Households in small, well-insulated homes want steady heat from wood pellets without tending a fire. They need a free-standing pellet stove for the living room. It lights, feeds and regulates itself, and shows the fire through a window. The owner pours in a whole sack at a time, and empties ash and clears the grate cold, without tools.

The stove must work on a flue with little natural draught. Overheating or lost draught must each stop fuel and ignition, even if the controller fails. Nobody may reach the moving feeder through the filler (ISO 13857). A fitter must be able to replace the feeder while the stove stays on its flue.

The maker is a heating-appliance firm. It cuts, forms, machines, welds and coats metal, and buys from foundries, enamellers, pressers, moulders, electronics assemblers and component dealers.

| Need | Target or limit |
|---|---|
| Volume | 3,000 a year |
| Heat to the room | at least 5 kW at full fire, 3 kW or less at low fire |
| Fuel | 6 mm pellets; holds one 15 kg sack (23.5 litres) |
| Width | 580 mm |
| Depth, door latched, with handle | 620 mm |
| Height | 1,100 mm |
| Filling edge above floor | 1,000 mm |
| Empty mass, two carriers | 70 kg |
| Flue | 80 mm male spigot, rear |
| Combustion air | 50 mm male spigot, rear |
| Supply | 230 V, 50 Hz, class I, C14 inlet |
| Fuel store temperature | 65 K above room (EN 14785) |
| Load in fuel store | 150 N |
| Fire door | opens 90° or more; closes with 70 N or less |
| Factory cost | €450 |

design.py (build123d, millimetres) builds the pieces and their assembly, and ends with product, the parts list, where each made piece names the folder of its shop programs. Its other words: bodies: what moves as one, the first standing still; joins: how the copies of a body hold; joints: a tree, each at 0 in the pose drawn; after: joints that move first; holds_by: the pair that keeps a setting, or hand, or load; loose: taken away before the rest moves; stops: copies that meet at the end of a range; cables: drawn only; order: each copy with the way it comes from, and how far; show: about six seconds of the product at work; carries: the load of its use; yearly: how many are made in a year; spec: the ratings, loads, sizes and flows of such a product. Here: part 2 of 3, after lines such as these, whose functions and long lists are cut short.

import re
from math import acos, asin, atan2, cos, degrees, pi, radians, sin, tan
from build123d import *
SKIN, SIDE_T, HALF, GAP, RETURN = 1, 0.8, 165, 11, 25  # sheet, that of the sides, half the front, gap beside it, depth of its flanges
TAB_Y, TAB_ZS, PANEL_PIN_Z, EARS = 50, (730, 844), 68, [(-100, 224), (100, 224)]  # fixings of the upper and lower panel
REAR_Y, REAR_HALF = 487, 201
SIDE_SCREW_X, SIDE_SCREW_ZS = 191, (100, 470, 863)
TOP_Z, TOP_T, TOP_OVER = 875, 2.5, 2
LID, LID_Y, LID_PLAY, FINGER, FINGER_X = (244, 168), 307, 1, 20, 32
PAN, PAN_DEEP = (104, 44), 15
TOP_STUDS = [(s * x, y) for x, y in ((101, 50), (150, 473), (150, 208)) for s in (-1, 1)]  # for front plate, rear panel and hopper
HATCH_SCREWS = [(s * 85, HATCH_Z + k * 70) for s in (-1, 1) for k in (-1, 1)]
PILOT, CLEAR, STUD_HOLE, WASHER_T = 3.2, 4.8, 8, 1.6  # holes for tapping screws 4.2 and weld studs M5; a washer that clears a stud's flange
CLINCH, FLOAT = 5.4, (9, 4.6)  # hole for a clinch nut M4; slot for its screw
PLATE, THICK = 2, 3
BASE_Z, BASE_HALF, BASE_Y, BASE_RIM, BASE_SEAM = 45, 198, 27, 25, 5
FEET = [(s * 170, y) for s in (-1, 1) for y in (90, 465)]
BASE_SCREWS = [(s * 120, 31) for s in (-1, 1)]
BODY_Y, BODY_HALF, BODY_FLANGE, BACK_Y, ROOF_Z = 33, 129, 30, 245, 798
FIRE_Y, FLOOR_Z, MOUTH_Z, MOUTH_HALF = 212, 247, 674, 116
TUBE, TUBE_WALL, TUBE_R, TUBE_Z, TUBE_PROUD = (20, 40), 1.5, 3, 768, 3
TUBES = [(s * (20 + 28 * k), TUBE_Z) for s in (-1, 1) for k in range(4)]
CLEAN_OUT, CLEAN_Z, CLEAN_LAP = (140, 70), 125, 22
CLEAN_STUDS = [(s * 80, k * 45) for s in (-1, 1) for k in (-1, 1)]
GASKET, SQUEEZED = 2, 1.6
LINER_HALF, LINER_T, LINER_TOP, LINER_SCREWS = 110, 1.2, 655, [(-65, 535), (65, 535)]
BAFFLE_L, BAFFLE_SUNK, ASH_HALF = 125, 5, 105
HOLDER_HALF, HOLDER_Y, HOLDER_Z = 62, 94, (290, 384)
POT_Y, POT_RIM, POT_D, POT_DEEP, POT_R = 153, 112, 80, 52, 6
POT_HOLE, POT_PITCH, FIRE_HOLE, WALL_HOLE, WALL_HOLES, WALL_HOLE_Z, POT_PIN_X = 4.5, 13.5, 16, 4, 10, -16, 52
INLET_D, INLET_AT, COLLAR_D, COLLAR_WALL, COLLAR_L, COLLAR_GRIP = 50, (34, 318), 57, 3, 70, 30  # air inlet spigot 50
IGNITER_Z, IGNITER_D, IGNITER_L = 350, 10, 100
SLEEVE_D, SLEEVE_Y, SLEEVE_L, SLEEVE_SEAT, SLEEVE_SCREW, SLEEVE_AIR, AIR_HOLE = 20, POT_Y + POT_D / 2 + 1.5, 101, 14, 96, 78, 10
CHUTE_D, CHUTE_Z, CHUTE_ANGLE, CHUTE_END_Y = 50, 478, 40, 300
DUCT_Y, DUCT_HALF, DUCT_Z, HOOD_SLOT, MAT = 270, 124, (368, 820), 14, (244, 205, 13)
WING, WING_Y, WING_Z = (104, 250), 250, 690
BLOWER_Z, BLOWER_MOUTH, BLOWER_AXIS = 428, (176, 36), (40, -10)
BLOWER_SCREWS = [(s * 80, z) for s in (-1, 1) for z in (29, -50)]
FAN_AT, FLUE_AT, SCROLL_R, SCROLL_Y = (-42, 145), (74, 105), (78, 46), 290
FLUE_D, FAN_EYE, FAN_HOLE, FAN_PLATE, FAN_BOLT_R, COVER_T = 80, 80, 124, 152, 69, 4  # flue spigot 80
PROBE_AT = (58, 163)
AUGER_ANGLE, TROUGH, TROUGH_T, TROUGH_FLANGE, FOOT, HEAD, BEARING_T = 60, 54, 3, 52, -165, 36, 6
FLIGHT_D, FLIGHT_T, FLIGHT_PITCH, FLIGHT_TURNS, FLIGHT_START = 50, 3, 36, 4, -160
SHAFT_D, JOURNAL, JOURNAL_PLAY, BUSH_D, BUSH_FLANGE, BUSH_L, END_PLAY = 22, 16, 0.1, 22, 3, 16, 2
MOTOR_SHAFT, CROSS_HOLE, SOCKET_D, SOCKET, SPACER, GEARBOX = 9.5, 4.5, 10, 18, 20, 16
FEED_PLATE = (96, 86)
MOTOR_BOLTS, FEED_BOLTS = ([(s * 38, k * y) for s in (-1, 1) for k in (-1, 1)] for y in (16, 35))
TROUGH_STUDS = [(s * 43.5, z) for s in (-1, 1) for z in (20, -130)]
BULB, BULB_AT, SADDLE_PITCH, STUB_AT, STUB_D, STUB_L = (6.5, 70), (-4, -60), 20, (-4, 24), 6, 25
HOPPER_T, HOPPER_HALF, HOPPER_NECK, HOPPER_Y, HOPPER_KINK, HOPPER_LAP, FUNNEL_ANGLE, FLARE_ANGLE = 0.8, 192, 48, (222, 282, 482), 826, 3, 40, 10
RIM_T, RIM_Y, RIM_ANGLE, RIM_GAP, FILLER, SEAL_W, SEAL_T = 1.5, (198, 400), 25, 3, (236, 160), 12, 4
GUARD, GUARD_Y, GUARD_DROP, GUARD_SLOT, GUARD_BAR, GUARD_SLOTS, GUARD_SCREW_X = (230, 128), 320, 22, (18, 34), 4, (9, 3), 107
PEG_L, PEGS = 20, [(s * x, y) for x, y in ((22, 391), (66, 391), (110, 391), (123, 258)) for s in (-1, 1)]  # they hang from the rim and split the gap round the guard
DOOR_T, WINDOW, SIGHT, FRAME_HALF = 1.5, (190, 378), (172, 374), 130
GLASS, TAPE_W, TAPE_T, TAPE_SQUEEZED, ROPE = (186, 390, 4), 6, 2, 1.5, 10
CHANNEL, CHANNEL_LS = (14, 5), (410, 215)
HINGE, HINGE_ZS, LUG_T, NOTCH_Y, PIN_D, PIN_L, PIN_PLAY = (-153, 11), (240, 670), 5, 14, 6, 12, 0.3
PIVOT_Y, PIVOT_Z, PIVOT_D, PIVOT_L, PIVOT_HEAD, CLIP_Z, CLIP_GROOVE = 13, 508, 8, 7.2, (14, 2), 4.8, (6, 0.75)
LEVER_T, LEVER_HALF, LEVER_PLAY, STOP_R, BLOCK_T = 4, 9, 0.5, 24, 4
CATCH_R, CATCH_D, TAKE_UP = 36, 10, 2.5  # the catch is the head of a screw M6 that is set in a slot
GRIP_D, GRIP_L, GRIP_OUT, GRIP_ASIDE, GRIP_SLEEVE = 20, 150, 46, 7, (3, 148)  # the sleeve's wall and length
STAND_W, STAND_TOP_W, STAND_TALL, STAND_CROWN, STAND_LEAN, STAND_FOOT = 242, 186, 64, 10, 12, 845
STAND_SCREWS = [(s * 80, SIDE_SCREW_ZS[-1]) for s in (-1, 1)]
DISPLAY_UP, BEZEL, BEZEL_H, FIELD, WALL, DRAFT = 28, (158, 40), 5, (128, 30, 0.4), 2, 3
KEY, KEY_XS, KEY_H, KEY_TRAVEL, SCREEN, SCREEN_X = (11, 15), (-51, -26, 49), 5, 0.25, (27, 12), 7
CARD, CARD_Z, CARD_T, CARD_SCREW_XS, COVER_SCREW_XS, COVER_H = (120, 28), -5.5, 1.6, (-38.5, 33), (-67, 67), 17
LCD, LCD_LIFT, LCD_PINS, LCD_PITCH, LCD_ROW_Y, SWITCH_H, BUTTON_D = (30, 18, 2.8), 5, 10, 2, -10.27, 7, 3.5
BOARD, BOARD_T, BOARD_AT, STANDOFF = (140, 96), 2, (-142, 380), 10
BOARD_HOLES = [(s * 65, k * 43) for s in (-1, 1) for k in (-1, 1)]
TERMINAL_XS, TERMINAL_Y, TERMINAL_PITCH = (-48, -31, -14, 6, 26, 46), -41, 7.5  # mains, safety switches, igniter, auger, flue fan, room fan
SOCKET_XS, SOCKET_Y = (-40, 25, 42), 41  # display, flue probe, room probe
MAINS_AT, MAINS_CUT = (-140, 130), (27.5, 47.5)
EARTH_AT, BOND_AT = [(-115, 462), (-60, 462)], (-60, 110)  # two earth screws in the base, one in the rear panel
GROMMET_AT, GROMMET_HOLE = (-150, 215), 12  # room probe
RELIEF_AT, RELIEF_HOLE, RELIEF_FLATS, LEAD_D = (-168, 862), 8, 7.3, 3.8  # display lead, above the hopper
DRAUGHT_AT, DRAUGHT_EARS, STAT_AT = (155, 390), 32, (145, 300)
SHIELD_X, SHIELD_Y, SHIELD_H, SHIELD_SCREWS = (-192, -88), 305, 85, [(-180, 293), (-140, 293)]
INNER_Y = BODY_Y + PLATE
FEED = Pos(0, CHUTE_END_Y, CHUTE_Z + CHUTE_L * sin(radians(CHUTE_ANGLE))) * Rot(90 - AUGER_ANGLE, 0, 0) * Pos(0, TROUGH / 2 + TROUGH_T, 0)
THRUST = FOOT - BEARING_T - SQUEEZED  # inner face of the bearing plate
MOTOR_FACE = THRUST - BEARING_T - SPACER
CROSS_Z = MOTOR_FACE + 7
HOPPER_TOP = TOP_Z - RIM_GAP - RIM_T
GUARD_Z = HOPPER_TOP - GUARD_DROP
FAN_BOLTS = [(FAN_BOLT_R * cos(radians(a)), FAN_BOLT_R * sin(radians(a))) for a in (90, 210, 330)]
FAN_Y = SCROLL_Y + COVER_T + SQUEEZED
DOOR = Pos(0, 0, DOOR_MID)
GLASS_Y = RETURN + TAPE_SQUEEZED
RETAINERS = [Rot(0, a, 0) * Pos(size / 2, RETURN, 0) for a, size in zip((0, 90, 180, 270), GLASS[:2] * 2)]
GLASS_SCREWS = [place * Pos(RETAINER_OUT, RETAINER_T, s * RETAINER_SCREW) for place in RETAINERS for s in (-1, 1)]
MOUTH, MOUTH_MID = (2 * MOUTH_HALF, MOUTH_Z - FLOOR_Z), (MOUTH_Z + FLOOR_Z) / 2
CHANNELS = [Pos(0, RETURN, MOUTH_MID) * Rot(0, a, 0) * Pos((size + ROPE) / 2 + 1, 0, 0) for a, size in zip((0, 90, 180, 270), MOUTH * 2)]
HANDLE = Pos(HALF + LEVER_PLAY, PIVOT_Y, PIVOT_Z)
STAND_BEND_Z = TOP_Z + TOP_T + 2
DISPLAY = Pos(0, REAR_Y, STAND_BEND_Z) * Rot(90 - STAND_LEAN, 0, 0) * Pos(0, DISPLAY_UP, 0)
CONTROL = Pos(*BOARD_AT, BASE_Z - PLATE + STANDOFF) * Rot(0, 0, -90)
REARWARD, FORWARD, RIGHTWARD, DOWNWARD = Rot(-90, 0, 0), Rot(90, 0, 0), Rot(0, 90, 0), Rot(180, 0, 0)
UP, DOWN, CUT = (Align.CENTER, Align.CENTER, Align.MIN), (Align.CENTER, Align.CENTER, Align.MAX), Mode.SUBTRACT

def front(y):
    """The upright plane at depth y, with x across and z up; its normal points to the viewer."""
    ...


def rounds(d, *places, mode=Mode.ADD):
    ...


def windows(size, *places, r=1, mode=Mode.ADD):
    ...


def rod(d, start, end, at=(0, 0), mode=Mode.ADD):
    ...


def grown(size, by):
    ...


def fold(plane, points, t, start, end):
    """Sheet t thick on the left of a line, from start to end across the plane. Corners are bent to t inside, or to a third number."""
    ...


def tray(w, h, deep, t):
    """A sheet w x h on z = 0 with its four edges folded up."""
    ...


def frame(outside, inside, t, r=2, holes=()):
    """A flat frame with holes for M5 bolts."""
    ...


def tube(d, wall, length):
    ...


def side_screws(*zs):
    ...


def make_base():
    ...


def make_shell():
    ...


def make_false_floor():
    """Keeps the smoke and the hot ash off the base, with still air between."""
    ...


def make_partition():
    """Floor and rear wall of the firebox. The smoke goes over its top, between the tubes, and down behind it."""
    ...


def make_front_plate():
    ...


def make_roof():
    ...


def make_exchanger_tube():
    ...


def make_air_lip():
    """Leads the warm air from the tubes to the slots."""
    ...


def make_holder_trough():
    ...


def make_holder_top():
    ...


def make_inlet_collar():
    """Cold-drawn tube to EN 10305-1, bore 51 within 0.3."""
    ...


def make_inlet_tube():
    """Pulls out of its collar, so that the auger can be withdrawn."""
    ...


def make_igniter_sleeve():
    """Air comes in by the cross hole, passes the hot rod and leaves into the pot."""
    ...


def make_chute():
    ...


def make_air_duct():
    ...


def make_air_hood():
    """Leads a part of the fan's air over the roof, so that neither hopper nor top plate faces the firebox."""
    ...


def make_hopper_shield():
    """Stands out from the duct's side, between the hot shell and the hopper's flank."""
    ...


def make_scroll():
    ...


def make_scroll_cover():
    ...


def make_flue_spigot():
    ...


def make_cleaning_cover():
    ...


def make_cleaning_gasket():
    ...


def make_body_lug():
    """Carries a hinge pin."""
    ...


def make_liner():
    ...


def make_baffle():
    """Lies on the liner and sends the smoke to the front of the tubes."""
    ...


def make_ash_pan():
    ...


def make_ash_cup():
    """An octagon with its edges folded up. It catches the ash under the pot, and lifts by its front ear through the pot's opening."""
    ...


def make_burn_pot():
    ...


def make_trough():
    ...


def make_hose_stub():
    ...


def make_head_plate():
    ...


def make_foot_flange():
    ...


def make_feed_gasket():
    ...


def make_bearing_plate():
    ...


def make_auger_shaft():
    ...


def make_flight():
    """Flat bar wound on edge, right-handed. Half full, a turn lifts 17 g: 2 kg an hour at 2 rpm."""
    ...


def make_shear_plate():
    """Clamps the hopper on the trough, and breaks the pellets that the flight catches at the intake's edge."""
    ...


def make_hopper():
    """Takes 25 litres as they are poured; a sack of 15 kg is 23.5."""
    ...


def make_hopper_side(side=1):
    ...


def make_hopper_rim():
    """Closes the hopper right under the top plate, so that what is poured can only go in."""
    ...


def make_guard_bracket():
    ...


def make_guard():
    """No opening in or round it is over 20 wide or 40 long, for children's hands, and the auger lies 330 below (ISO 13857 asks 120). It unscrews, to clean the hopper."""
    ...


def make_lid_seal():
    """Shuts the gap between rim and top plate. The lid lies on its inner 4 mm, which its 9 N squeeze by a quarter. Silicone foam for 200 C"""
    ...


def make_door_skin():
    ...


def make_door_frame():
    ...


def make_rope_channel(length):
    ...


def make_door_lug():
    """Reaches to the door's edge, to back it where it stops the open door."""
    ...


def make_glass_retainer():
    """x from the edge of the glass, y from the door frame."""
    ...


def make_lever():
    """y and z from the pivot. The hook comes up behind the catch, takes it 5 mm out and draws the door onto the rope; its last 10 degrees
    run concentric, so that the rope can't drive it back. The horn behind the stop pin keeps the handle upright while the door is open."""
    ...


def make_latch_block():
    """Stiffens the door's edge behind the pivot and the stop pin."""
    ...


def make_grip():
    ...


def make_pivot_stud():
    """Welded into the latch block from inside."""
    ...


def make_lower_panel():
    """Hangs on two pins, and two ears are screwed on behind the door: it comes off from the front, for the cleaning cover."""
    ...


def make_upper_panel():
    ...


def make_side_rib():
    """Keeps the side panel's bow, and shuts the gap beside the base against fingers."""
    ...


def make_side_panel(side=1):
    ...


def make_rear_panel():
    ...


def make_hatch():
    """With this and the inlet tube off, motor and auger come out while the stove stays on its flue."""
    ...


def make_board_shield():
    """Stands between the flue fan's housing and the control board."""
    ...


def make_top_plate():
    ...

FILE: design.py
def make_lid():
    with BuildPart() as lid:
        with BuildSketch():
            RectangleRounded(*LID, 3)
            windows((FINGER, FINGER), (-FINGER_X, 0), (FINGER_X, 0), r=2, mode=CUT)
        extrude(amount=TOP_T)
    return lid.part


def make_lid_pan():
    """Gives the fingers room."""
    return tray(*PAN, PAN_DEEP, SKIN)

# ---------------------------------------------------------------- display

def make_display_stand():
    lean, half = radians(STAND_LEAN), STAND_W / 2
    face = Plane(Pos(0, REAR_Y, STAND_BEND_Z) * Rot(90 - STAND_LEAN, 0, 0))
    with BuildPart() as stand:
        add(fold(Plane.YZ, [(REAR_Y + 8 * sin(lean), STAND_BEND_Z + 8 * cos(lean)), (REAR_Y, STAND_BEND_Z), (REAR_Y, STAND_FOOT)], PLATE, -half, half))
        with BuildSketch(face):
            with BuildLine():
                shoulder = (STAND_TOP_W / 2, STAND_TALL - STAND_CROWN)
                RadiusArc((half, 8), shoulder, -200)
                ThreePointArc(shoulder, (0, STAND_TALL), (-shoulder[0], shoulder[1]))
                RadiusArc((-shoulder[0], shoulder[1]), (-half, 8), -200)
                Line((-half, 8), (half, 8))
            make_face()
            windows(grown(CARD, 1), (0, DISPLAY_UP), mode=CUT)
            rounds(6.5, *[(x, DISPLAY_UP) for x in COVER_SCREW_XS], mode=CUT)  # locate the bezel's bosses
        extrude(amount=-PLATE)
        with BuildSketch(front(REAR_Y)):
            rounds(CLEAR, *STAND_SCREWS)
        extrude(amount=-PLATE, mode=CUT)
    return stand.part


def pod(height, inset=0):
    """The round-ended form of the display's shells, or of the room inside them."""
    with BuildPart() as form:
        with BuildSketch():
            SlotOverall(*grown(BEZEL, -inset))
        extrude(amount=height - inset, taper=DRAFT)
        fillet(form.edges().group_by(Axis.Z)[-1], 2.5 - inset)
    return form.part


def bezel_outside():
    with BuildPart() as bezel:
        add(pod(BEZEL_H))
        with BuildSketch(Plane.XY.offset(BEZEL_H)):
            RectangleRounded(*FIELD[:2], 5)
        extrude(amount=-FIELD[2], mode=CUT)
    return bezel.part


def make_bezel():
    inside = BEZEL_H - WALL
    with BuildPart() as bezel:
        add(bezel_outside())
        add(pod(BEZEL_H, WALL), mode=CUT)
        with BuildSketch(Plane.XY.offset(inside)):
            windows(grown(KEY, 0.4), *[(x, 0) for x in KEY_XS], r=1.9)
            windows(SCREEN, (SCREEN_X, 0))
        extrude(amount=WALL, mode=CUT)
        with Locations(*[(x, 0, CARD_Z) for x in CARD_SCREW_XS + COVER_SCREW_XS]):  # bosses for screws 2.9
            Cone(3, 3.15, inside - CARD_Z, align=UP)
            Cone(1.2, 1.1, inside - CARD_Z, align=UP, mode=CUT)
    return bezel.part


def make_display_foil():
    """Self-adhesive; it is the screen's window."""
    with BuildPart() as foil:
        with BuildSketch():
            RectangleRounded(*grown(FIELD, -0.3), 4.7)
            windows(grown(KEY, 0.6), *[(x, 0) for x in KEY_XS], r=2.1, mode=CUT)
        extrude(amount=FIELD[2])
    return foil.part


def cover_outside():
    """z runs rearward from the stand's back."""
    floor = -CARD_Z - PLATE + WALL
    with BuildPart() as cover:
        add(pod(COVER_H))
        with Locations(*[(x, 0, floor) for x in COVER_SCREW_XS]):  # screw wells
            Cone(3.2, 3.4, COVER_H - floor, align=UP, mode=CUT)
    return cover.part


def make_display_cover():
    seat = -CARD_Z - PLATE
    with BuildPart() as cover:
        add(pod(COVER_H))
        add(pod(COVER_H, WALL), mode=CUT)
        with Locations(*[(x, 0, seat) for x in COVER_SCREW_XS]):
            Cone(4.8, 5, COVER_H - WALL - seat, align=UP)
            Cylinder(1.7, WALL, align=UP, mode=CUT)
            Box(10, 2.4, 0.6, align=UP, mode=CUT)  # room for the scar of the bezel's gate
        add(cover_outside(), mode=Mode.INTERSECT)
        with Locations((0, BEZEL[1] / 2, 0)):  # clamps the lead on the stand
            Box(LEAD_D, 3 * WALL, 2 * LEAD_D - 1.2, mode=CUT)
    return cover.part


def key_outside():
    with BuildPart() as key:
        with BuildSketch():
            RectangleRounded(*KEY, 1.5)
        extrude(amount=KEY_H, taper=1)
        fillet(key.edges().group_by(Axis.Z)[-1], 0.8)
        with BuildSketch():  # flange that keeps the key behind the bezel
            RectangleRounded(*grown(KEY, 1.2), 2.7)
        extrude(amount=1.2, taper=1)
    return key.part


def make_key():
    with BuildPart() as key:
        add(key_outside())
        with BuildSketch():
            RectangleRounded(*grown(KEY, -1.3), 0.5)
        extrude(amount=KEY_H - 1.5, taper=1, mode=CUT)
        with Locations((0, 0, -1)):  # socket that grips the switch's button
            Cone(2.8, 2.9, KEY_H - 0.5, align=UP)
        rod(BUTTON_D + 0.2, -1, 1, mode=CUT)
        with PolarLocations(BUTTON_D / 2 + 0.4, 6):  # crush ribs, 0.2 tight
            Cylinder(0.5, 2)
        with Locations((0, 0, 1)):
            Cone(1.3, 1.25, KEY_H - 2.5, align=UP, mode=CUT)
    return key.part


def lcd_pins():
    return [(SCREEN_X + (k - (LCD_PINS - 1) / 2) * LCD_PITCH, LCD_ROW_Y) for k in range(LCD_PINS)]


def make_display_board():
    with BuildPart() as board:
        with BuildSketch():
            Rectangle(*CARD)
            rounds(3.2, *[(x, 0) for x in CARD_SCREW_XS], mode=CUT)
            rounds(0.8, *lcd_pins(), mode=CUT)
        extrude(amount=CARD_T)
    return board.part


def make_control_board():
    with BuildPart() as board:
        with BuildSketch():
            Rectangle(*BOARD)
            rounds(3.2, *BOARD_HOLES, mode=CUT)
        extrude(amount=BOARD_T)
    return board.part


# ---------------------------------------------------------------- bought parts

def make_screw(d, length, head, high):
    with BuildPart() as screw:
        rod(head, 0, high)
        fillet(screw.edges().sort_by(Axis.Z)[-1], high / 2)
        rod(d, -length, 0)
        with Locations((0, 0, high)):  # recess
            Box(head / 2, head / 8, high, mode=CUT)
            Box(head / 8, head / 2, high, mode=CUT)
    return screw.part


def make_cap_screw(d, length):
    with BuildPart() as screw:
        rod(1.5 * d + 1, 0, d)
        rod(d, -length, 0)
        with BuildSketch(Plane.XY.offset(d)):
            RegularPolygon((d - 1) / 2, 6, major_radius=False)
        extrude(amount=-d / 2, mode=CUT)
    return screw.part


def make_set_screw():
    with BuildPart() as screw:
        rod(5, -5, 0)
        chamfer(screw.edges().sort_by(Axis.Z)[0], 0.6)
        with BuildSketch():
            RegularPolygon(1.25, 6, major_radius=False)
        extrude(amount=-2, mode=CUT)
    return screw.part


def make_nut(d, af, flange=0, high=5):
    with BuildPart() as nut:
        with BuildSketch():
            RegularPolygon(af / 2, 6, major_radius=False)
        extrude(amount=high)
        if flange:
            rod(flange, 0, 1)
        rod(d, 0, high, mode=CUT)
    return nut.part


def make_weld_stud(length=12):
    with BuildPart() as stud:
        rod(6.5, 0, 1)
        rod(5, 0, length)
    return stud.part


def make_clip():
    with BuildPart() as clip:
        with BuildSketch():
            Circle(6)
            Circle(CLIP_GROOVE[0] / 2, mode=CUT)
            Rectangle(5.3, 6, align=(Align.CENTER, Align.MIN), mode=CUT)
        extrude(amount=0.7)
    return clip.part


def make_pin():
    with BuildPart() as pin:
        rod(PIN_D, 0, PIN_L)
        chamfer(pin.edges().filter_by(GeomType.CIRCLE), 0.6)
    return pin.part


def make_flanged(d, bore, length, flange, t):
    """A bush or rivet nut: the flange on z = 0, the body below."""
    with BuildPart() as part:
        rod(flange, 0, t)
        rod(d, t - length, 0)
        rod(bore, t - length, t, mode=CUT)
    return part.part


def make_foot():
    with BuildPart() as foot:
        rod(50, 0, 7)
        chamfer(foot.edges().sort_by(Axis.Z)[-1], 2)
        with BuildSketch():
            RegularPolygon(8.5, 6, major_radius=False)
        extrude(amount=14)
        rod(10, 14, 84)
    return foot.part


def make_glass():
    with BuildPart() as glass:
        Box(*GLASS, align=UP)
    return glass.part


def make_gear_motor():
    """The gearbox's face is z = 0, the shaft points to +z."""
    with BuildPart() as motor:
        with BuildSketch():
            RectangleRounded(FEED_PLATE[0] - 4, 56, 8)
            rounds(5.5, *MOTOR_BOLTS, mode=CUT)
        extrude(amount=-GEARBOX)
        with Locations((0, 0, -GEARBOX)):
            Box(58, 52, 24, align=DOWN)
        rod(24, -GEARBOX - 34, -GEARBOX)
        with Locations((-29, -6, -GEARBOX - 16), (-29, 6, -GEARBOX - 16)):  # tabs
            Box(12, 0.8, 6.3)
        rod(MOTOR_SHAFT + 0.06, -GEARBOX + 2, 0, mode=CUT)
    return motor.part


def make_motor_shaft():
    with BuildPart() as shaft:
        rod(MOTOR_SHAFT, -GEARBOX + 2, SOCKET - 2)
        with Locations((0, 0, CROSS_Z - MOTOR_FACE)):
            Cylinder(CROSS_HOLE / 2, MOTOR_SHAFT, rotation=(0, 90, 0), mode=CUT)
    return shaft.part


def make_flue_fan():
    """The mounting plate's face is z = 0, the impeller lies toward +z."""
    with BuildPart() as fan:
        with BuildSketch():
            Circle(FAN_PLATE / 2)
            rounds(4.5, *FAN_BOLTS, mode=CUT)
        extrude(amount=-PLATE)
        rod(40, -22, 0)
        rod(80, -80, -22)
        with Locations((-6, 0, -80), (6, 0, -80)):  # tabs
            Box(0.8, 6.3, 12)
        rod(8.06, -40, 0, mode=CUT)
    return fan.part

def make_fan_gasket():
    with BuildPart() as gasket:
        with BuildSketch():
            Circle(FAN_PLATE / 2)
            rounds(FAN_HOLE, (0, 0), mode=CUT)
            rounds(4.5, *FAN_BOLTS, mode=CUT)
        extrude(amount=GASKET)
    return gasket.part


def make_impeller():
    with BuildPart() as impeller:
        rod(8, -40, 20)
        rod(18, 8, 20)
        rod(FAN_HOLE - 4, 8, 9)
        with Locations((0, 0, 9)), PolarLocations(42, 9):
            Box(34, 1, 34, align=UP)
    return impeller.part


def make_room_fan():
    """Cross-flow fan: air comes in from below and leaves through the flange at y = 0."""
    y, z = BLOWER_AXIS
    with BuildPart() as fan:
        for inset, mode in ((0, Mode.ADD), (1, CUT)):
            with BuildSketch(Plane.YZ) as side:
                Polygon((inset, -43 - inset), (76 - inset, -43 - inset), (76 - inset, 23 - inset), (inset, 23 - inset), align=None)
                fillet(side.vertices().group_by(Axis.X)[-1].sort_by(Axis.Y)[-1], 32 - inset)
            extrude(amount=92 - inset, both=True, mode=mode)
        with BuildSketch(Plane.XZ):
            windows((184, 93), (0, -10.5), r=3)
            rounds(CLEAR, *BLOWER_SCREWS, mode=CUT)
        extrude(amount=-SKIN)
        with BuildSketch(Plane.XZ):
            Rectangle(*BLOWER_MOUTH)
        extrude(amount=-SKIN, mode=CUT)
        with Locations((92, y, z)):  # motor and its tabs
            Box(34, 60, 60, align=(Align.MIN, Align.CENTER, Align.CENTER))
            with Locations((34, -6, 0), (34, 6, 0)):
                Box(12, 0.8, 6.3)
        with Locations((0, y, z)):
            Cylinder(3.03, 220, rotation=(0, 90, 0), mode=CUT)
    return fan.part


def make_fan_wheel():
    with BuildPart() as wheel:
        rod(6, -94, 110)
        for z in (-90, 89):
            rod(60, z, z + 1)
        with PolarLocations(26, 14):
            Box(7, 0.6, 180, rotation=(0, 0, 30))
    return wheel.part


def make_igniter():
    with BuildPart() as igniter:
        rod(IGNITER_D, 0, IGNITER_L)
        chamfer(igniter.edges().sort_by(Axis.Z)[0], 0.5)
        for y in (-2, 2):  # leads
            rod(2, IGNITER_L, IGNITER_L + 10, (0, y))
    return igniter.part

def make_thermostat():
    """The panel's inside is z = 0; the bush M10 x 1 with the reset button points to +z."""
    with BuildPart() as stat:
        Box(32, 40, 26, align=DOWN)
        rod(10, 0, 12)
        rod(4, 12, 15)
        with Locations((-8, -20, -18), (8, -20, -18)):  # tabs
            Box(6.3, 18, 0.8)
    return stat.part


def make_reset_cap():
    with BuildPart() as cap:
        rod(14, 0, 13)
        fillet(cap.edges().sort_by(Axis.Z)[-1], 2)
        rod(10, 0, 11, mode=CUT)
    return cap.part


def make_bulb():
    with BuildPart() as bulb:
        rod(BULB[0], -BULB[1] / 2, BULB[1] / 2)
        chamfer(bulb.edges().filter_by(GeomType.CIRCLE), 2)
    return bulb.part


def make_saddle():
    """Holds the bulb, which lies along x, on the face z = 0."""
    r = BULB[0] / 2
    with BuildPart() as saddle:
        with BuildSketch():
            SlotOverall(SADDLE_PITCH + 10, 10, rotation=90)
            rounds(3.4, (0, -SADDLE_PITCH / 2), (0, SADDLE_PITCH / 2), mode=CUT)
        extrude(amount=0.7)
        for by, mode in ((0.7, Mode.ADD), (0, CUT)):
            with BuildSketch(Plane.YZ):
                Rectangle(2 * (r + by), r, align=(Align.CENTER, Align.MIN))
                rounds(2 * (r + by), (0, r))
                split(bisect_by=Plane.XZ, keep=Keep.BOTTOM)
            extrude(amount=5, both=True, mode=mode)
    return saddle.part


def make_mat():
    with BuildPart() as mat:
        Box(*MAT, align=(Align.CENTER, Align.MAX, Align.MIN))
    return mat.part


def make_pressure_switch():
    with BuildPart() as switch:
        with BuildSketch():
            SlotOverall(2 * DRAUGHT_EARS + 12, 12, rotation=90)
            rounds(CLEAR, (0, -DRAUGHT_EARS), (0, DRAUGHT_EARS), mode=CUT)
        extrude(amount=2)
        rod(52, 0, 28)
        rod(STUB_D, 28, 40, (14, 0))  # hose tail
        with Locations((-10, -6, 28), (-10, 6, 28)):  # tabs
            Box(6.3, 0.8, 9, align=UP)
    return switch.part


def make_flue_probe():
    with BuildPart() as probe:
        with BuildSketch():
            RegularPolygon(3.5, 6, major_radius=False)
        extrude(amount=4)
        rod(4, -6, 14)  # M4 below the hexagon
        rod(3, -30, 0)
    return probe.part


def make_mains_inlet():
    """C14 inlet below, fuse drawer, switch above; the panel's outside is z = 0."""
    with BuildPart() as inlet:
        with BuildSketch():
            RectangleRounded(31, 51.5, 2)
        extrude(amount=3)
        with BuildSketch():
            RectangleRounded(*grown(MAINS_CUT, -0.2), 2.3)
        extrude(amount=-24)
        with BuildSketch(Plane.XY.offset(3)):
            Polygon((-12.3, -21.8), (12.3, -21.8), (12.3, -10.2), (7.3, -5.2), (-7.3, -5.2), (-12.3, -10.2), align=None)
        extrude(amount=-16.5, mode=CUT)
        with Locations((-7, -15.5, -14), (7, -15.5, -14), (0, -11.5, -14)):  # pins
            Box(2, 4, 15.5, align=UP)
        with Locations((0, -11.5, -24), (-4, 17.5, -24), (4, 17.5, -24)):  # earth tab, switched tabs
            Box(0.8, 4.8, 16)
        with Locations((0, 0.3, 3), (0, 14, 3)):  # fuse drawer and rocker
            Box(19, 8, 3)
        with BuildSketch(Plane.XZ):  # snaps
            Polygon((13.25, -1.1), (14.5, -1.1), (13.25, -8), align=None)
            mirror(about=Plane.YZ)
        extrude(amount=4, both=True)
    return inlet.part


def make_ring_terminal():
    with BuildPart() as terminal:
        with BuildSketch():
            Circle(4)
            windows((10, 3), (5, 0))
            rounds(5.3, (0, 0), mode=CUT)
        extrude(amount=0.75)
        with Locations((12, 0, 2.15)):
            Cylinder(2.15, 10, rotation=(0, 90, 0))
    return terminal.part


def make_grommet():
    with BuildPart() as grommet:
        rod(16, 0, 2)
        rod(16, -SKIN - 2, -SKIN)
        fillet(grommet.edges().filter_by(GeomType.CIRCLE), 0.8)
        rod(GROMMET_HOLE, -SKIN, 0)
        rod(8, -SKIN - 2, 2, mode=CUT)
    return grommet.part


def make_strain_relief():
    with BuildPart() as bush:
        rod(RELIEF_HOLE - 0.2, -1.7, 0)
        with Locations((0, 0, -1.7)):  # snaps behind the panel
            Cone(RELIEF_HOLE / 2 - 0.9, RELIEF_HOLE / 2 + 0.5, 5.5, align=DOWN)
        Box(20, RELIEF_FLATS - 0.2, 20, mode=Mode.INTERSECT)
        with BuildSketch():
            Circle(5.5)
            Rectangle(11, 9.7, mode=Mode.INTERSECT)
        extrude(amount=4.8)
        rod(LEAD_D, -8, 5, mode=CUT)
    return bush.part


def make_room_probe():
    with BuildPart() as probe:
        rod(8.8, -10, 15)
        fillet(probe.edges().sort_by(Axis.Z)[-1], 3)
    return probe.part


def make_lcd():
    with BuildPart() as lcd:
        Box(*LCD, align=UP)
        for x, y in lcd_pins():
            with Locations((x - SCREEN_X, y, 1.6)):
                Box(0.6, 0.3, 8.6, align=DOWN)
                Box(0.6, 2, 0.3, align=(Align.CENTER, Align.MIN, Align.MAX))
    return lcd.part


def make_switch():
    with BuildPart() as switch:
        Box(6, 6, 3.5, align=UP)
        with GridLocations(0, 4.5, 1, 2):
            Box(9, 0.7, 0.3, align=UP)
        rod(BUTTON_D + 0.2, 2.2, 3.5, mode=CUT)
    return switch.part


def make_switch_button():
    with BuildPart() as button:
        rod(BUTTON_D, 2.7, SWITCH_H)
    return button.part


def on_rear(place, y=REAR_Y):
    """A point of an upright face at depth y, with z to the rear."""
    return Pos(place[0], y, place[1]) * Rot(90, 180, 0)


def on_front(place, y):
    return Pos(place[0], y, place[1]) * FORWARD


FAN = on_front(FAN_AT, FAN_Y)
COVER = on_front((0, CLEAN_Z), BODY_Y)
SLEEVE = Pos(0, SLEEVE_Y, IGNITER_Z) * REARWARD
COLLAR = Pos(INLET_AT[0], FIRE_Y, INLET_AT[1]) * REARWARD
AIR_INLET = COLLAR * Pos((INLET_D - COLLAR_D) / 2 + COLLAR_WALL, 0, COLLAR_L - COLLAR_GRIP)  # its screw presses it to one side
BLOWER = Pos(0, DUCT_Y, BLOWER_Z)
SADDLE = FEED * Pos(TROUGH / 2 + TROUGH_T, *BULB_AT) * RIGHTWARD
SENSOR = SADDLE * Pos(0, 0, BULB[0] / 2) * RIGHTWARD
STAT = on_rear(STAT_AT, REAR_Y - SKIN)
SHEAR = FEED * Pos(0, TROUGH / 2 + HOPPER_T, 0) * FORWARD
CATCH = Pos(HALF - SKIN, PIVOT_Y + CATCH_R, PIVOT_Z) * RIGHTWARD
STUB = FEED * Pos(TROUGH / 2, *STUB_AT) * RIGHTWARD
MOTOR = FEED * Pos(0, 0, MOTOR_FACE)
DRAUGHT = Pos(*DRAUGHT_AT, BASE_Z)
EARTH, BOND, PANEL_BOND = *[Pos(*p, BASE_Z) for p in EARTH_AT], on_front(BOND_AT, REAR_Y - SKIN)
PROBE = on_rear(PROBE_AT, SCROLL_Y + COVER_T)
CARD_TOP = DISPLAY * Pos(0, 0, CARD_Z)
STUDS = {  # each stud's place, and the grip under its nut
    "Cover": [(COVER * Pos(p), SQUEEZED + PLATE) for p in CLEAN_STUDS],
    "Hopper": [(SHEAR * Pos(p), HOPPER_T + TROUGH_T) for p in TROUGH_STUDS],
    "Top": [(Pos(*p, TOP_Z) * DOWNWARD, grip) for p, grip in zip(TOP_STUDS, 2 * [PLATE] + 2 * [SKIN + WASHER_T] + 2 * [RIM_GAP + RIM_T])],
}
CLINCHES = {  # the clinch nuts in each sheet
    "Air duct": [BLOWER * on_front(p, -SKIN) for p in BLOWER_SCREWS],
    "Rear panel": [on_front(p, REAR_Y - SKIN) for p in HATCH_SCREWS + side_screws(*SIDE_SCREW_ZS[:-1])],
    "Hopper rim": [on_front(p, REAR_Y - SKIN - RIM_T) for p in STAND_SCREWS + side_screws(SIDE_SCREW_ZS[-1])],
}

if __name__ == "__main__":
    tapping, small_tapping = make_screw(4.2, 9.5, 8, 3.4), make_screw(2.9, 9.5, 5.5, 2.4)
    m4_screw, m3_screw, short_screw = make_screw(4, 8, 8, 3.1), make_screw(3, 5, 5.6, 2.4), make_screw(3, 4, 5.6, 2.4)
    fan_screw, m5_screw, long_screw, washer = make_cap_screw(4, 8), make_cap_screw(5, 12), make_cap_screw(5, 45), tube(16, 3.8, WASHER_T)
    peg, stud, nut, clinch_nut, rim_washer = make_weld_stud(PEG_L), make_weld_stud(), make_nut(5, 8, 11.8), make_flanged(CLINCH, 4, 2.9, 7.9, 2), tube(16, 3.8, RIM_GAP)
    pin, set_screw, foot, ring = make_pin(), make_set_screw(), make_foot(), make_ring_terminal()
    bush, rivet_nut = make_flanged(BUSH_D, JOURNAL, BUSH_L, 28, BUSH_FLANGE), make_flanged(12.9, 10, 22, 19, 2)
    spacer, standoff, tape = tube(10, 2.35, SPACER), tube(4.2, 0.6, STANDOFF), frame(GLASS[:2], grown(GLASS, -TAPE_W), TAPE_T)
    rope = frame(grown(MOUTH, ROPE + 1), grown(MOUTH, 1), ROPE, 8)
    exchanger_tube, body_lug, door_lug, retainer = make_exchanger_tube(), make_body_lug(), make_door_lug(), make_glass_retainer()
    side_rib, key, switch, button = make_side_rib(), make_key(), make_switch(), make_switch_button()
    wing, bracket, long_channel, short_channel = make_hopper_shield(), make_guard_bracket(), *map(make_rope_channel, CHANNEL_LS)
    assembly = Compound(children=[
        Pos() * make_base(),  # Base-1
        Pos() * make_shell(),  # Shell-1
        Pos() * make_false_floor(),  # False floor-1
        Pos() * make_partition(),  # Partition-1
        Pos() * make_front_plate(),  # Front plate-1
        Pos(0, INNER_Y, ROOF_Z) * make_roof(),  # Roof-1
        *[on_rear(p, BODY_Y - TUBE_PROUD) * exchanger_tube for p in TUBES],  # Exchanger tube
        Pos() * make_air_lip(),  # Air lip-1
        Pos() * make_holder_trough(),  # Holder trough-1
        Pos() * make_holder_top(),  # Holder top-1
        Pos(POT_PIN_X, POT_Y, HOLDER_Z[1] - PLATE) * pin,  # Pot pin-1
        COLLAR * make_inlet_collar(),  # Inlet collar-1
        AIR_INLET * make_inlet_tube(),  # Inlet tube-1
        AIR_INLET * Pos(INLET_D / 2 + 5, 0, COLLAR_GRIP / 2) * RIGHTWARD * set_screw,  # Inlet screw-1
        SLEEVE * make_igniter_sleeve(),  # Igniter sleeve-1
        Pos(0, FIRE_Y, CHUTE_Z) * Rot(CHUTE_ANGLE - 90, 0, 0) * make_chute(),  # Chute-1
        Pos() * make_air_duct(),  # Air duct-1
        *[place * clinch_nut for place in CLINCHES["Air duct"]],  # Duct nut
        *[Pos(0, 0, WING_Z) * Rot(0, a, 0) * wing for a in (180, 0)],  # Hopper shield
        Pos() * make_air_hood(),  # Air hood-1
        Pos(0, BACK_Y, DUCT_Z[1]) * make_mat(),  # Hood mat-1
        Pos() * make_scroll(),  # Scroll-1
        Pos() * make_scroll_cover(),  # Scroll cover-1
        on_rear(FLUE_AT, SCROLL_Y) * make_flue_spigot(),  # Flue spigot-1
        *[Pos(*HINGE, z) * body_lug for z in HINGE_ZS],  # Body lug
        *[Pos(*HINGE, z) * pin for z in HINGE_ZS],  # Hinge pin
        CATCH * make_cap_screw(6, 12),  # Catch pin-1
        CATCH * Pos(0, 0, -PLATE) * DOWNWARD * make_nut(6, 10, 14.2, 6),  # Catch nut-1
        *[Pos(s * (HALF - 7), TAB_Y, PANEL_PIN_Z) * Rot(0, s * 90, 0) * pin for s in (-1, 1)],  # Panel pin
        *[Pos(*p, BASE_Z - PLATE) * DOWNWARD * rivet_nut for p in FEET],  # Rivet nut
        *[Pos(*p, 0) * foot for p in FEET],  # Foot
        *[place * stud for place, grip in STUDS["Cover"]],  # Cover stud
        COVER * make_cleaning_gasket(),  # Cleaning gasket-1
        COVER * Pos(0, 0, SQUEEZED) * make_cleaning_cover(),  # Cleaning cover-1
        *[place * Pos(0, 0, grip) * nut for place, grip in STUDS["Cover"]],  # Cover nut
        Pos() * make_liner(),  # Liner-1
        *[on_front(p, FIRE_Y - LINER_T) * tapping for p in LINER_SCREWS],  # Liner screw
        Pos(0, FIRE_Y - 1, LINER_TOP - BAFFLE_SUNK) * make_baffle(),  # Baffle-1
        Pos(0, (FIRE_Y + INNER_Y) / 2, FLOOR_Z) * make_ash_pan(),  # Ash pan-1
        Pos(0, POT_Y, HOLDER_Z[0] + PLATE) * make_ash_cup(),  # Ash cup-1
        Pos(0, POT_Y, HOLDER_Z[1]) * make_burn_pot(),  # Burn pot-1
        SLEEVE * Pos(0, 0, 3) * make_igniter(),  # Igniter-1
        SLEEVE * Pos(IGNITER_D / 2 + 5, 0, SLEEVE_SCREW) * RIGHTWARD * set_screw,  # Igniter screw-1
        FAN * Pos(0, 0, SQUEEZED - GASKET) * make_fan_gasket(),  # Fan gasket-1
        FAN * make_flue_fan(),  # Flue fan-1
        FAN * make_impeller(),  # Impeller-1
        *[FAN * Pos(*p, -PLATE) * DOWNWARD * fan_screw for p in FAN_BOLTS],  # Flue fan screw, thread lock
        PROBE * make_flue_probe(),  # Flue probe-1
        BLOWER * make_room_fan(),  # Room fan-1
        BLOWER * Pos(0, *BLOWER_AXIS) * RIGHTWARD * make_fan_wheel(),  # Fan wheel-1
        *[BLOWER * on_rear(p, SKIN) * m4_screw for p in BLOWER_SCREWS],  # Room fan screw
        FEED * make_trough(),  # Trough-1
        FEED * Pos(0, 0, HEAD) * make_head_plate(),  # Head plate-1
        FEED * Pos(0, 0, FOOT - BEARING_T) * make_foot_flange(),  # Foot flange-1
        FEED * Pos(0, 0, FOOT - BEARING_T - GASKET) * make_feed_gasket(),  # Feed gasket-1
        FEED * Pos(0, 0, THRUST - BEARING_T) * make_bearing_plate(),  # Bearing plate-1
        *[FEED * Pos(*p, THRUST - BEARING_T) * DOWNWARD * m5_screw for p in FEED_BOLTS],  # Bearing screw, thread lock
        FEED * Pos(0, 0, HEAD) * DOWNWARD * bush,  # Bush-1
        FEED * Pos(0, 0, THRUST) * bush,  # Bush-2
        FEED * make_auger_shaft(),  # Auger shaft-1
        FEED * Pos(0, 0, FLIGHT_START) * make_flight(),  # Flight-1
        FEED * Pos((JOURNAL - JOURNAL_PLAY) / 2, 0, CROSS_Z) * RIGHTWARD * make_cap_screw(4, 25),  # Auger screw-1

        FEED * Pos((JOURNAL_PLAY - JOURNAL) / 2, 0, CROSS_Z) * RIGHTWARD * DOWNWARD * make_nut(4, 7),  # Auger nut-1
        *[MOTOR * Pos(p) * spacer for p in MOTOR_BOLTS],  # Spacer
        MOTOR * make_gear_motor(),  # Gear motor-1
        MOTOR * make_motor_shaft(),  # Motor shaft-1
        *[MOTOR * Pos(*p, -GEARBOX) * DOWNWARD * long_screw for p in MOTOR_BOLTS],  # Motor screw, thread lock
        STAT * make_thermostat(),  # Safety thermostat-1
        on_rear(STAT_AT) * make_nut(10, 16),  # Thermostat nut-1
        on_rear(STAT_AT, REAR_Y + 5) * make_reset_cap(),  # Reset cap-1
        SENSOR * make_bulb(),  # Thermostat bulb-1
        SADDLE * make_saddle(),  # Bulb clip-1
        *[SADDLE * Pos(0, s * SADDLE_PITCH / 2, 0.7) * short_screw for s in (-1, 1)],  # Thermostat screw
        STUB * make_hose_stub(),  # Hose stub-1
        Pos() * make_hopper(),  # Hopper-1
        Pos() * make_hopper_side(-1),  # Hopper side left-1
        Pos() * make_hopper_side(1),  # Hopper side right-1
        Pos() * make_hopper_rim(),  # Hopper rim-1
        *[place * clinch_nut for place in CLINCHES["Hopper rim"]],  # Rim nut
        *[Pos(*p, HOPPER_TOP) * DOWNWARD * peg for p in PEGS],  # Rim peg
        *[Pos(0, GUARD_Y, 0) * Rot(0, 0, a) * bracket for a in (180, 0)],  # Guard bracket
        Pos(0, GUARD_Y, GUARD_Z) * make_guard(),  # Guard-1

        *[Pos(s * GUARD_SCREW_X, GUARD_Y, GUARD_Z + THICK) * tapping for s in (-1, 1)],  # Guard screw
        SHEAR * make_shear_plate(),  # Shear plate-1
        *[place * stud for place, grip in STUDS["Hopper"]],  # Hopper stud
        *[place * Pos(0, 0, grip) * nut for place, grip in STUDS["Hopper"]],  # Hopper nut
        Pos(0, LID_Y, HOPPER_TOP + RIM_T) * make_lid_seal(),  # Lid seal-1
        DOOR * make_door_skin(),  # Door skin-1
        DOOR * make_door_frame(),  # Door frame-1
        *[Pos(*HINGE, z + LUG_T) * door_lug for z in HINGE_ZS],  # Door lug
        *[DOOR * Pos(0, y, 0) * REARWARD * tape for y in (GLASS_Y - TAPE_T, GLASS_Y + GLASS[2])],  # Glass tape
        DOOR * Pos(0, GLASS_Y, 0) * REARWARD * make_glass(),  # Glass-1
        *[DOOR * place * retainer for place in RETAINERS],  # Glass retainer
        *[DOOR * place * REARWARD * m3_screw for place in GLASS_SCREWS],  # Glass screw
        *[place * long_channel for place in CHANNELS[::2]],  # Rope channel long
        *[place * short_channel for place in CHANNELS[1::2]],  # Rope channel short
        Pos(0, RETURN + SKIN, MOUTH_MID) * REARWARD * rope,  # Door rope-1
        Pos(HALF - 5, PIVOT_Y, PIVOT_Z + STOP_R) * RIGHTWARD * pin,  # Stop pin-1
        Pos(HALF - DOOR_T, PIVOT_Y, PIVOT_Z) * make_latch_block(),  # Latch block-1
        Pos(HALF, PIVOT_Y, PIVOT_Z) * RIGHTWARD * make_pivot_stud(),  # Pivot stud-1
        Pos(HALF + CLIP_Z, PIVOT_Y, PIVOT_Z) * RIGHTWARD * make_clip(),  # Pivot clip-1
        HANDLE * make_lever(),  # Lever-1
        HANDLE * Pos(GRIP_ASIDE, -GRIP_OUT, -LEVER_HALF) * make_grip(),  # Grip-1
        HANDLE * Pos(GRIP_ASIDE, -GRIP_OUT, -LEVER_HALF - GRIP_L - GRIP_SLEEVE[0]) * tube(GRIP_D + 2 * GRIP_SLEEVE[0], *GRIP_SLEEVE),  # Grip sleeve-1
        Pos() * make_lower_panel(),  # Lower panel-1
        Pos() * make_upper_panel(),  # Upper panel-1
        *[Pos(s * HALF, TAB_Y, z) * Rot(0, s * 90, 0) * tapping for s in (-1, 1) for z in TAB_ZS],  # Panel screw
        *[on_front(p, BODY_Y - SKIN) * tapping for p in EARS],  # Lower panel screw
        Pos() * make_side_panel(-1),  # Side panel left-1
        Pos() * make_side_panel(1),  # Side panel right-1
        *[place * side_rib for place in (Pos(0, 0, BASE_Z - SKIN) * Rot(0, 180, 0), Pos(0, 0, BASE_Z))],  # Side rib
        *[on_rear(p, REAR_Y + SIDE_T) * m4_screw for p in side_screws(*SIDE_SCREW_ZS)],  # Side screw
        Pos() * make_rear_panel(),  # Rear panel-1
        *[on_rear(p) * tapping for p in BASE_SCREWS],  # Rear screw
        *[place * clinch_nut for place in CLINCHES["Rear panel"]],  # Rear nut
        Pos() * make_hatch(),  # Hatch-1
        *[on_rear(p, REAR_Y + SKIN) * m4_screw for p in HATCH_SCREWS],  # Hatch screw
        Pos(0, 0, TOP_Z) * make_top_plate(),  # Top plate-1
        *[place * stud for place, grip in STUDS["Top"]],  # Top stud
        *[place * Pos(0, 0, SKIN) * washer for place, grip in STUDS["Top"][2:4]],  # Top washer
        *[place * rim_washer for place, grip in STUDS["Top"][4:]],  # Rim washer
        *[place * Pos(0, 0, grip) * nut for place, grip in STUDS["Top"]],  # Top nut
        Pos(0, LID_Y, TOP_Z) * make_lid(),  # Lid-1
        Pos(0, LID_Y, TOP_Z - PAN_DEEP) * make_lid_pan(),  # Lid pan-1
        Pos() * make_display_stand(),  # Display stand-1
        *[on_rear(p, REAR_Y + PLATE) * m4_screw for p in STAND_SCREWS],  # Stand screw
        DISPLAY * make_bezel(),  # Bezel-1
        DISPLAY * Pos(0, 0, BEZEL_H - FIELD[2]) * make_display_foil(),  # Display foil-1
        DISPLAY * Pos(0, 0, -PLATE) * DOWNWARD * make_display_cover(),  # Display cover-1
        CARD_TOP * Pos(0, 0, -CARD_T) * make_display_board(),  # Display board-1
        CARD_TOP * Pos(SCREEN_X, 0, LCD_LIFT) * make_lcd(),  # LCD-1
        *[CARD_TOP * Pos(x, 0) * switch for x in KEY_XS],  # Key switch
        *[CARD_TOP * Pos(x, 0) * button for x in KEY_XS],  # Switch button
        *[CARD_TOP * Pos(x, 0, SWITCH_H - 1) * key for x in KEY_XS],  # Key
        *[CARD_TOP * Pos(x, 0, -CARD_T) * DOWNWARD * small_tapping for x in CARD_SCREW_XS],  # Display board screw
        *[CARD_TOP * Pos(x, 0, -WALL) * DOWNWARD * small_tapping for x in COVER_SCREW_XS],  # Display screw
        *[CONTROL * Pos(*p, -STANDOFF) * standoff for p in BOARD_HOLES],  # Standoff
        CONTROL * make_control_board(),  # Control board-1
        *[CONTROL * Pos(*p, BOARD_T) * m3_screw for p in BOARD_HOLES],  # Board screw
        Pos() * make_board_shield(),  # Board shield-1
        *[Pos(*p, BASE_Z + SIDE_T) * tapping for p in SHIELD_SCREWS],  # Shield screw
        DRAUGHT * make_pressure_switch(),  # Pressure switch-1
        *[DRAUGHT * Pos(0, s * DRAUGHT_EARS, 2) * tapping for s in (-1, 1)],  # Switch screw
        on_rear(MAINS_AT) * make_mains_inlet(),  # Mains inlet-1
        *[place * Pos(0, 0, -t) * DOWNWARD * m5_screw for place, t in ((EARTH, PLATE), (BOND, PLATE), (PANEL_BOND, SKIN))],  # Earth screw
        *[place * ring for place in (EARTH, BOND, PANEL_BOND)],  # Earth terminal
        *[place * Pos(0, 0, 0.75) * nut for place in (EARTH, BOND, PANEL_BOND)],  # Earth nut
        on_rear(RELIEF_AT) * make_strain_relief(),  # Strain relief-1
        on_rear(GROMMET_AT) * make_grommet(),  # Grommet-1
        on_rear(GROMMET_AT) * make_room_probe(),  # Room probe-1
    ])


def at(place, *point):
    return [round(v, 2) for v in (place * Pos(*point or (0, 0, 0))).position]


def way(place, *direction):
    return [round(v, 4) for v in (place * Pos(*direction)).position - place.position]


def copies(name, count):
    return [f"{name}-{k + 1}" for k in range(count)]


def made(names, material, finish):
    return {name: {"folder": name.lower().replace(" ", "_"), "material": material, "finish": finish} for name in names.split(", ")}


def bought(names, sold_as, material=None, finish=None, grams=None, **more):
    facts = {"material": material, "finish": finish, "grams": grams}
    return {name: {"bought": sold_as, **{k: v for k, v in facts.items() if v}, **more} for name in re.split(", (?=[A-Z])", names)}


def thread(male, d, pitch, start, end):
    return [{"male": male, "d": d, "pitch": pitch, "from": [0, 0, start], "to": [0, 0, end]}]


def put(names, side, travel=60, **more):
    return {"put": [n if n[-1].isdigit() or n[0] == "@" else n + "-1" for n in ([names] if isinstance(names, str) else names)], "from": side, "travel": travel, **more}


def feed_in(name, stud_way, x, aside=0):
    """A nut or washer that is brought in from the left or right, past what stands aside of it, and run up its stud."""
    return {"put": [name], "path": [[12 * v for v in stud_way], *[[0, aside, 0]] * bool(aside), [220 if x > 0 else -220, 0, 0]]}


def lift_in(name, rise):
    """A piece that is brought in from the front and lowered into its place."""
    return {"put": [name], "path": [[0, 0, rise], [0, -220, 0]]}


def cable(d, finish, *points):
    ways = [(Vector(b) - Vector(a)).normalized() for a, b in zip(points[:1] + points[:-1], points[1:] + points[-1:])]
    return {"d": d, "finish": finish, "through": [["frame", list(p), [round(v, 3) for v in w]] for p, w in zip(points, ways)]}


def terminal(block, pole):
    """From a pole of a terminal block on the control board, out of its mouth and up."""
    x = TERMINAL_XS[block] + (pole - 0.5) * TERMINAL_PITCH
    return at(CONTROL, x, TERMINAL_Y, BOARD_T + 1), at(CONTROL, x, TERMINAL_Y - 4, BOARD_T + 30)


def socket(k):
    return at(CONTROL, SOCKET_XS[k], SOCKET_Y, BOARD_T + 1), at(CONTROL, SOCKET_XS[k], SOCKET_Y, BOARD_T + 25)


S235, DC01, STAINLESS = "mild steel S235", "steel DC01", "stainless steel 304"
BLACK, GRAPHITE, GREY = "#26272a paint", "#33373a paint", "#8d9094 paint"
LEFT, RIGHT, NEAR, FAR, ABOVE, BELOW = [-1, 0, 0], [1, 0, 0], [0, -1, 0], [0, 1, 0], [0, 0, 1], [0, 0, -1]
UPHILL, DOWNHILL, OVER, UNDER = way(FEED, 0, 0, 1), way(FEED, 0, 0, -1), way(FEED, 0, 1, 0), way(FEED, 0, -1, 0)
UP_CHUTE, FACING, BEHIND = way(Rot(CHUTE_ANGLE, 0, 0), 0, 1, 0), way(DISPLAY, 0, 0, 1), way(DISPLAY, 0, 0, -1)
LATCH_SWING = round(degrees(acos((LEVER_HALF + PIN_D / 2) / STOP_R)), 1)
DOOR_SWING = 114.4  # until the ends of the door's notches meet the body's lugs
LIVE, NEUTRAL = "brown silicone", "blue silicone"
AUGER_MOTOR = "auger gear motor, shaded-pole induction, 230 V 15 W, 2 rpm, 15 N m, shaft 9.5 mm with a cross hole"
FLUE_FAN = "flue gas fan, shaded-pole, 230 V 25 W, 2600 rpm, impeller 120, for 250 C"
ROOM_FAN = "cross-flow fan, shaded-pole, 230 V 28 W, 60 x 180, 150 m3/h"
INLET = on_rear(MAINS_AT)

product = {
    "name": "Pellet stove",
    "yearly": 3000,
    "pieces": {
        **made("Base, Shell, Partition, Front plate, Roof, Exchanger tube, Inlet collar, Inlet tube, Igniter sleeve, Chute, Scroll, Scroll cover, Flue spigot, Body lug", S235, BLACK),
        **made("Cleaning cover, Shear plate, Guard, Guard bracket, Trough, Hose stub, Head plate, Foot flange, Bearing plate, Door frame, Door lug, Latch block, Pivot stud, Grip", S235, BLACK),
        **made("Lever", "structural steel S355", BLACK),
        **made("False floor, Air duct, Air hood, Hopper shield, Ash pan, Ash cup, Hopper, Hopper side left, Hopper side right, Hopper rim, Lid pan, Glass retainer, Rope channel long, Rope channel short, Side panel left, Side panel right, Side rib, Rear panel, Hatch", DC01, BLACK),
        **made("Door skin, Lower panel, Upper panel, Display stand, Top plate, Lid, Air lip", DC01, GRAPHITE),
        **made("Holder trough, Holder top", S235, GREY),
        **made("Liner, Burn pot, Flight", STAINLESS, "stainless steel"),
        **made("Baffle", "stainless steel 430", "stainless steel"),
        **made("Board shield", "galvanised steel DX51D", "zinc steel"),
        **made("Display foil", "PC", "clear"),
        **made("Cleaning gasket, Feed gasket", "silicone", "red rubber"),
        **made("Lid seal", "foam", "black foam"),
        **made("Auger shaft", S235, "steel"),
        **made("Bezel, Display cover", "PC-ABS", "#2f3336 plastic"),
        **made("Key", "PC-ABS", "#d8d8dc plastic"),
        **made("Display board, Control board", "FR4", "green"),
        **bought("Panel screw, Lower panel screw, Guard screw, Shield screw, Switch screw", "TAPPING 4.2x9.5"),
        **bought("Liner screw", "TAPPING 4.2x9.5", STAINLESS, "stainless steel"),
        **bought("Side screw, Hatch screw, Stand screw, Room fan screw", "earthing screw M4 x 8, pan head with teeth that bite through paint", "steel", "zinc steel", 1.7, threads=thread(True, 4, 0.7, 0, -8)),
        **bought("Duct nut, Rear nut, Rim nut", "CLINCH M4"),
        **bought("Rear screw", "earthing tapping screw 4.2 x 9.5, pan head with teeth that bite through paint", "steel", "zinc steel", 1.6, threads=thread(True, 4.2, -1.4, 0, -9.5)),
        **bought("Display board screw, Display screw", "TAPPING 2.9x9.5"),
        **bought("Glass screw", "ISO7045 M3x5", STAINLESS, "stainless steel"),
        **bought("Board screw", "ISO7045 M3x5"),
        **bought("Thermostat screw", "ISO7045 M3x4"),
        **bought("Flue fan screw, thread lock", "ISO4762 M4x8"),  # a locker for 300 C
        **bought("Earth screw, Bearing screw, thread lock", "ISO4762 M5x12"),
        **bought("Motor screw, thread lock", "ISO4762 M5x45"),
        **bought("Auger screw", "ISO4762 M4x25"),
        **bought("Auger nut", "ISO10511 M4"),
        **bought("Top washer", "ISO7089 M8"),
        **bought("Rim washer", "spacer washer 8.4 x 16 x 3, steel", "steel", "zinc steel", 3.4),
        **bought("Igniter screw, Inlet screw", "ISO4026 M5x5"),
        **bought("Hinge pin, Panel pin, Pot pin, Stop pin", "ISO2338 6x12", STAINLESS, "stainless steel"),
        **bought("Pivot clip", "DIN6799 6"),
        **bought("Grip sleeve", "silicone tube 20 x 26, for 200 C, cut to 148", "silicone", "black rubber", 36),
        **bought("Catch pin", "ISO4762 M6x12"),
        **bought("Catch nut", "serrated flange nut M6, class 8, zinc plated, DIN 6923", "steel, class 8", "zinc steel", 3.5, threads=thread(False, 6, 1, 0, 6)),
        **bought("Standoff", "STANDOFF M3x10"),
        **bought("Cover stud, Hopper stud, Top stud", "weld stud M5 x 12, ISO 13918 PT, steel 4.8, copper plated", S235, "copper plated steel", 1.6, threads=thread(True, 5, 0.8, 2, 12)),
        **bought("Cover nut, Hopper nut, Top nut, Earth nut", "serrated flange nut M5, class 8, zinc plated, DIN 6923", "steel, class 8", "zinc steel", 2.1, threads=thread(False, 5, 0.8, 0, 5)),
        **bought("Rim peg", "weld stud 5 x 20, unthreaded, ISO 13918 UT, steel, copper plated", S235, "copper plated steel", 3.2),
        **bought("Rivet nut", "blind rivet nut M10, flat head, sheet 1-3.5, steel", "zinc steel", "zinc steel", 11, threads=thread(False, 10, 1.5, -10, -20)),
        **bought("Foot", "adjustable stove foot M10 x 70 with 50 mm pad", "zinc steel", "black plastic", 50, threads=thread(True, 10, 1.5, 14, 84)),
        **bought("Bush", "flanged sintered bush 16 x 22 x 16, flange 28 x 3", "sintered bronze SINT-A50, oil-soaked", "bronze", 24),
        **bought("Spacer", "aluminium round spacer M5 x 20, plain, outside 10", "aluminium", "aluminium", 3),
        **bought("Glass", "glass-ceramic pane 186 x 390 x 4, edges ground", "glass", "clear", 750),
        **bought("Glass tape", "glass-fibre stove tape 6 x 2, self-adhesive", "glass-fibre felt", "black felt", 8),
        **bought("Door rope", "glass-fibre stove rope 10 mm", "glass-fibre felt", "dark grey felt", 70),
        **bought("Hood mat", "ceramic fibre blanket 244 x 205 x 13, for 1000 C", "ceramic fibre felt", "grey felt", 80),
        **bought("Gear motor", AUGER_MOTOR, "steel", "zinc steel", 900),

        **bought("Motor shaft", AUGER_MOTOR, "steel", "steel", 12),
        **bought("Flue fan", FLUE_FAN, "steel", "zinc steel", 1400),
        **bought("Impeller", FLUE_FAN, STAINLESS, "stainless steel", 210),
        **bought("Fan gasket", "flue fan gasket 152 x 124 x 2, ceramic fibre felt, for 1000 C", "ceramic fibre felt", "white felt", 3),
        **bought("Room fan", ROOM_FAN, "steel", "zinc steel", 850),
        **bought("Fan wheel", ROOM_FAN, "aluminium", "aluminium", 70),
        **bought("Igniter", "pellet igniter, heating rod 230 V 250 W, 10 by 100", STAINLESS, "stainless steel", 36),
        **bought("Safety thermostat", "capillary safety thermostat, 85 C, opens when hot, hand reset, 16 A, bush M10 x 1", "phenolic", "black plastic", 45, threads=thread(True, 10, 1, 0, 12)),
        **bought("Thermostat bulb", "bulb 6.5 x 70 on the capillary, sold with its thermostat", "copper", "copper", 12),
        **bought("Reset cap", "screw cap M10 x 1, sold with its thermostat", "PA6", "black plastic", 1, threads=thread(False, 10, 1, 0, 11)),
        **bought("Thermostat nut", "ISO4035 M10x1"),
        **bought("Bulb clip", "saddle clip for 6.5 mm, two holes at 20", "steel", "zinc steel", 2),
        **bought("Pressure switch", "draught pressure switch, makes at 20 Pa, breaks at 10 Pa, 250 V 2 A", "PA6", "black plastic", 45),
        **bought("Flue probe", "flue temperature probe Pt1000, M4, 400 C", STAINLESS, "stainless steel", 4, threads=thread(True, 4, 0.7, 0, -6)),
        **bought("Room probe", "room temperature probe NTC 10k", "PVC", "black plastic", 3),
        **bought("Mains inlet", "IEC appliance inlet with switch and fuse 3.15 A, C14, 10 A, snap-in, 1 mm", "PA6", "black plastic", 29),
        **bought("Earth terminal", "earth ring lug M5 for 1.5 mm2", "copper, tinned", "tin", 0.6),
        **bought("Grommet", "rubber grommet for a 12 mm hole, 12 x 8, 1 mm panel", "rubber", "black rubber", 0.9),
        **bought("Strain relief", "strain relief bushing, hole 8 x 7.3, round cord 3.8", "PA6", "black plastic", 0.5),
        **bought("LCD", "segment LCD glass 3 digits, 10 pins at 2, 30 x 18", "glass", "#b4bcc0 plastic", 4),
        **bought("Key switch, Switch button", "tactile switch 6 x 6 x 7, surface mount, 1.6 N", "PA6", "black plastic", 0.15),
    },
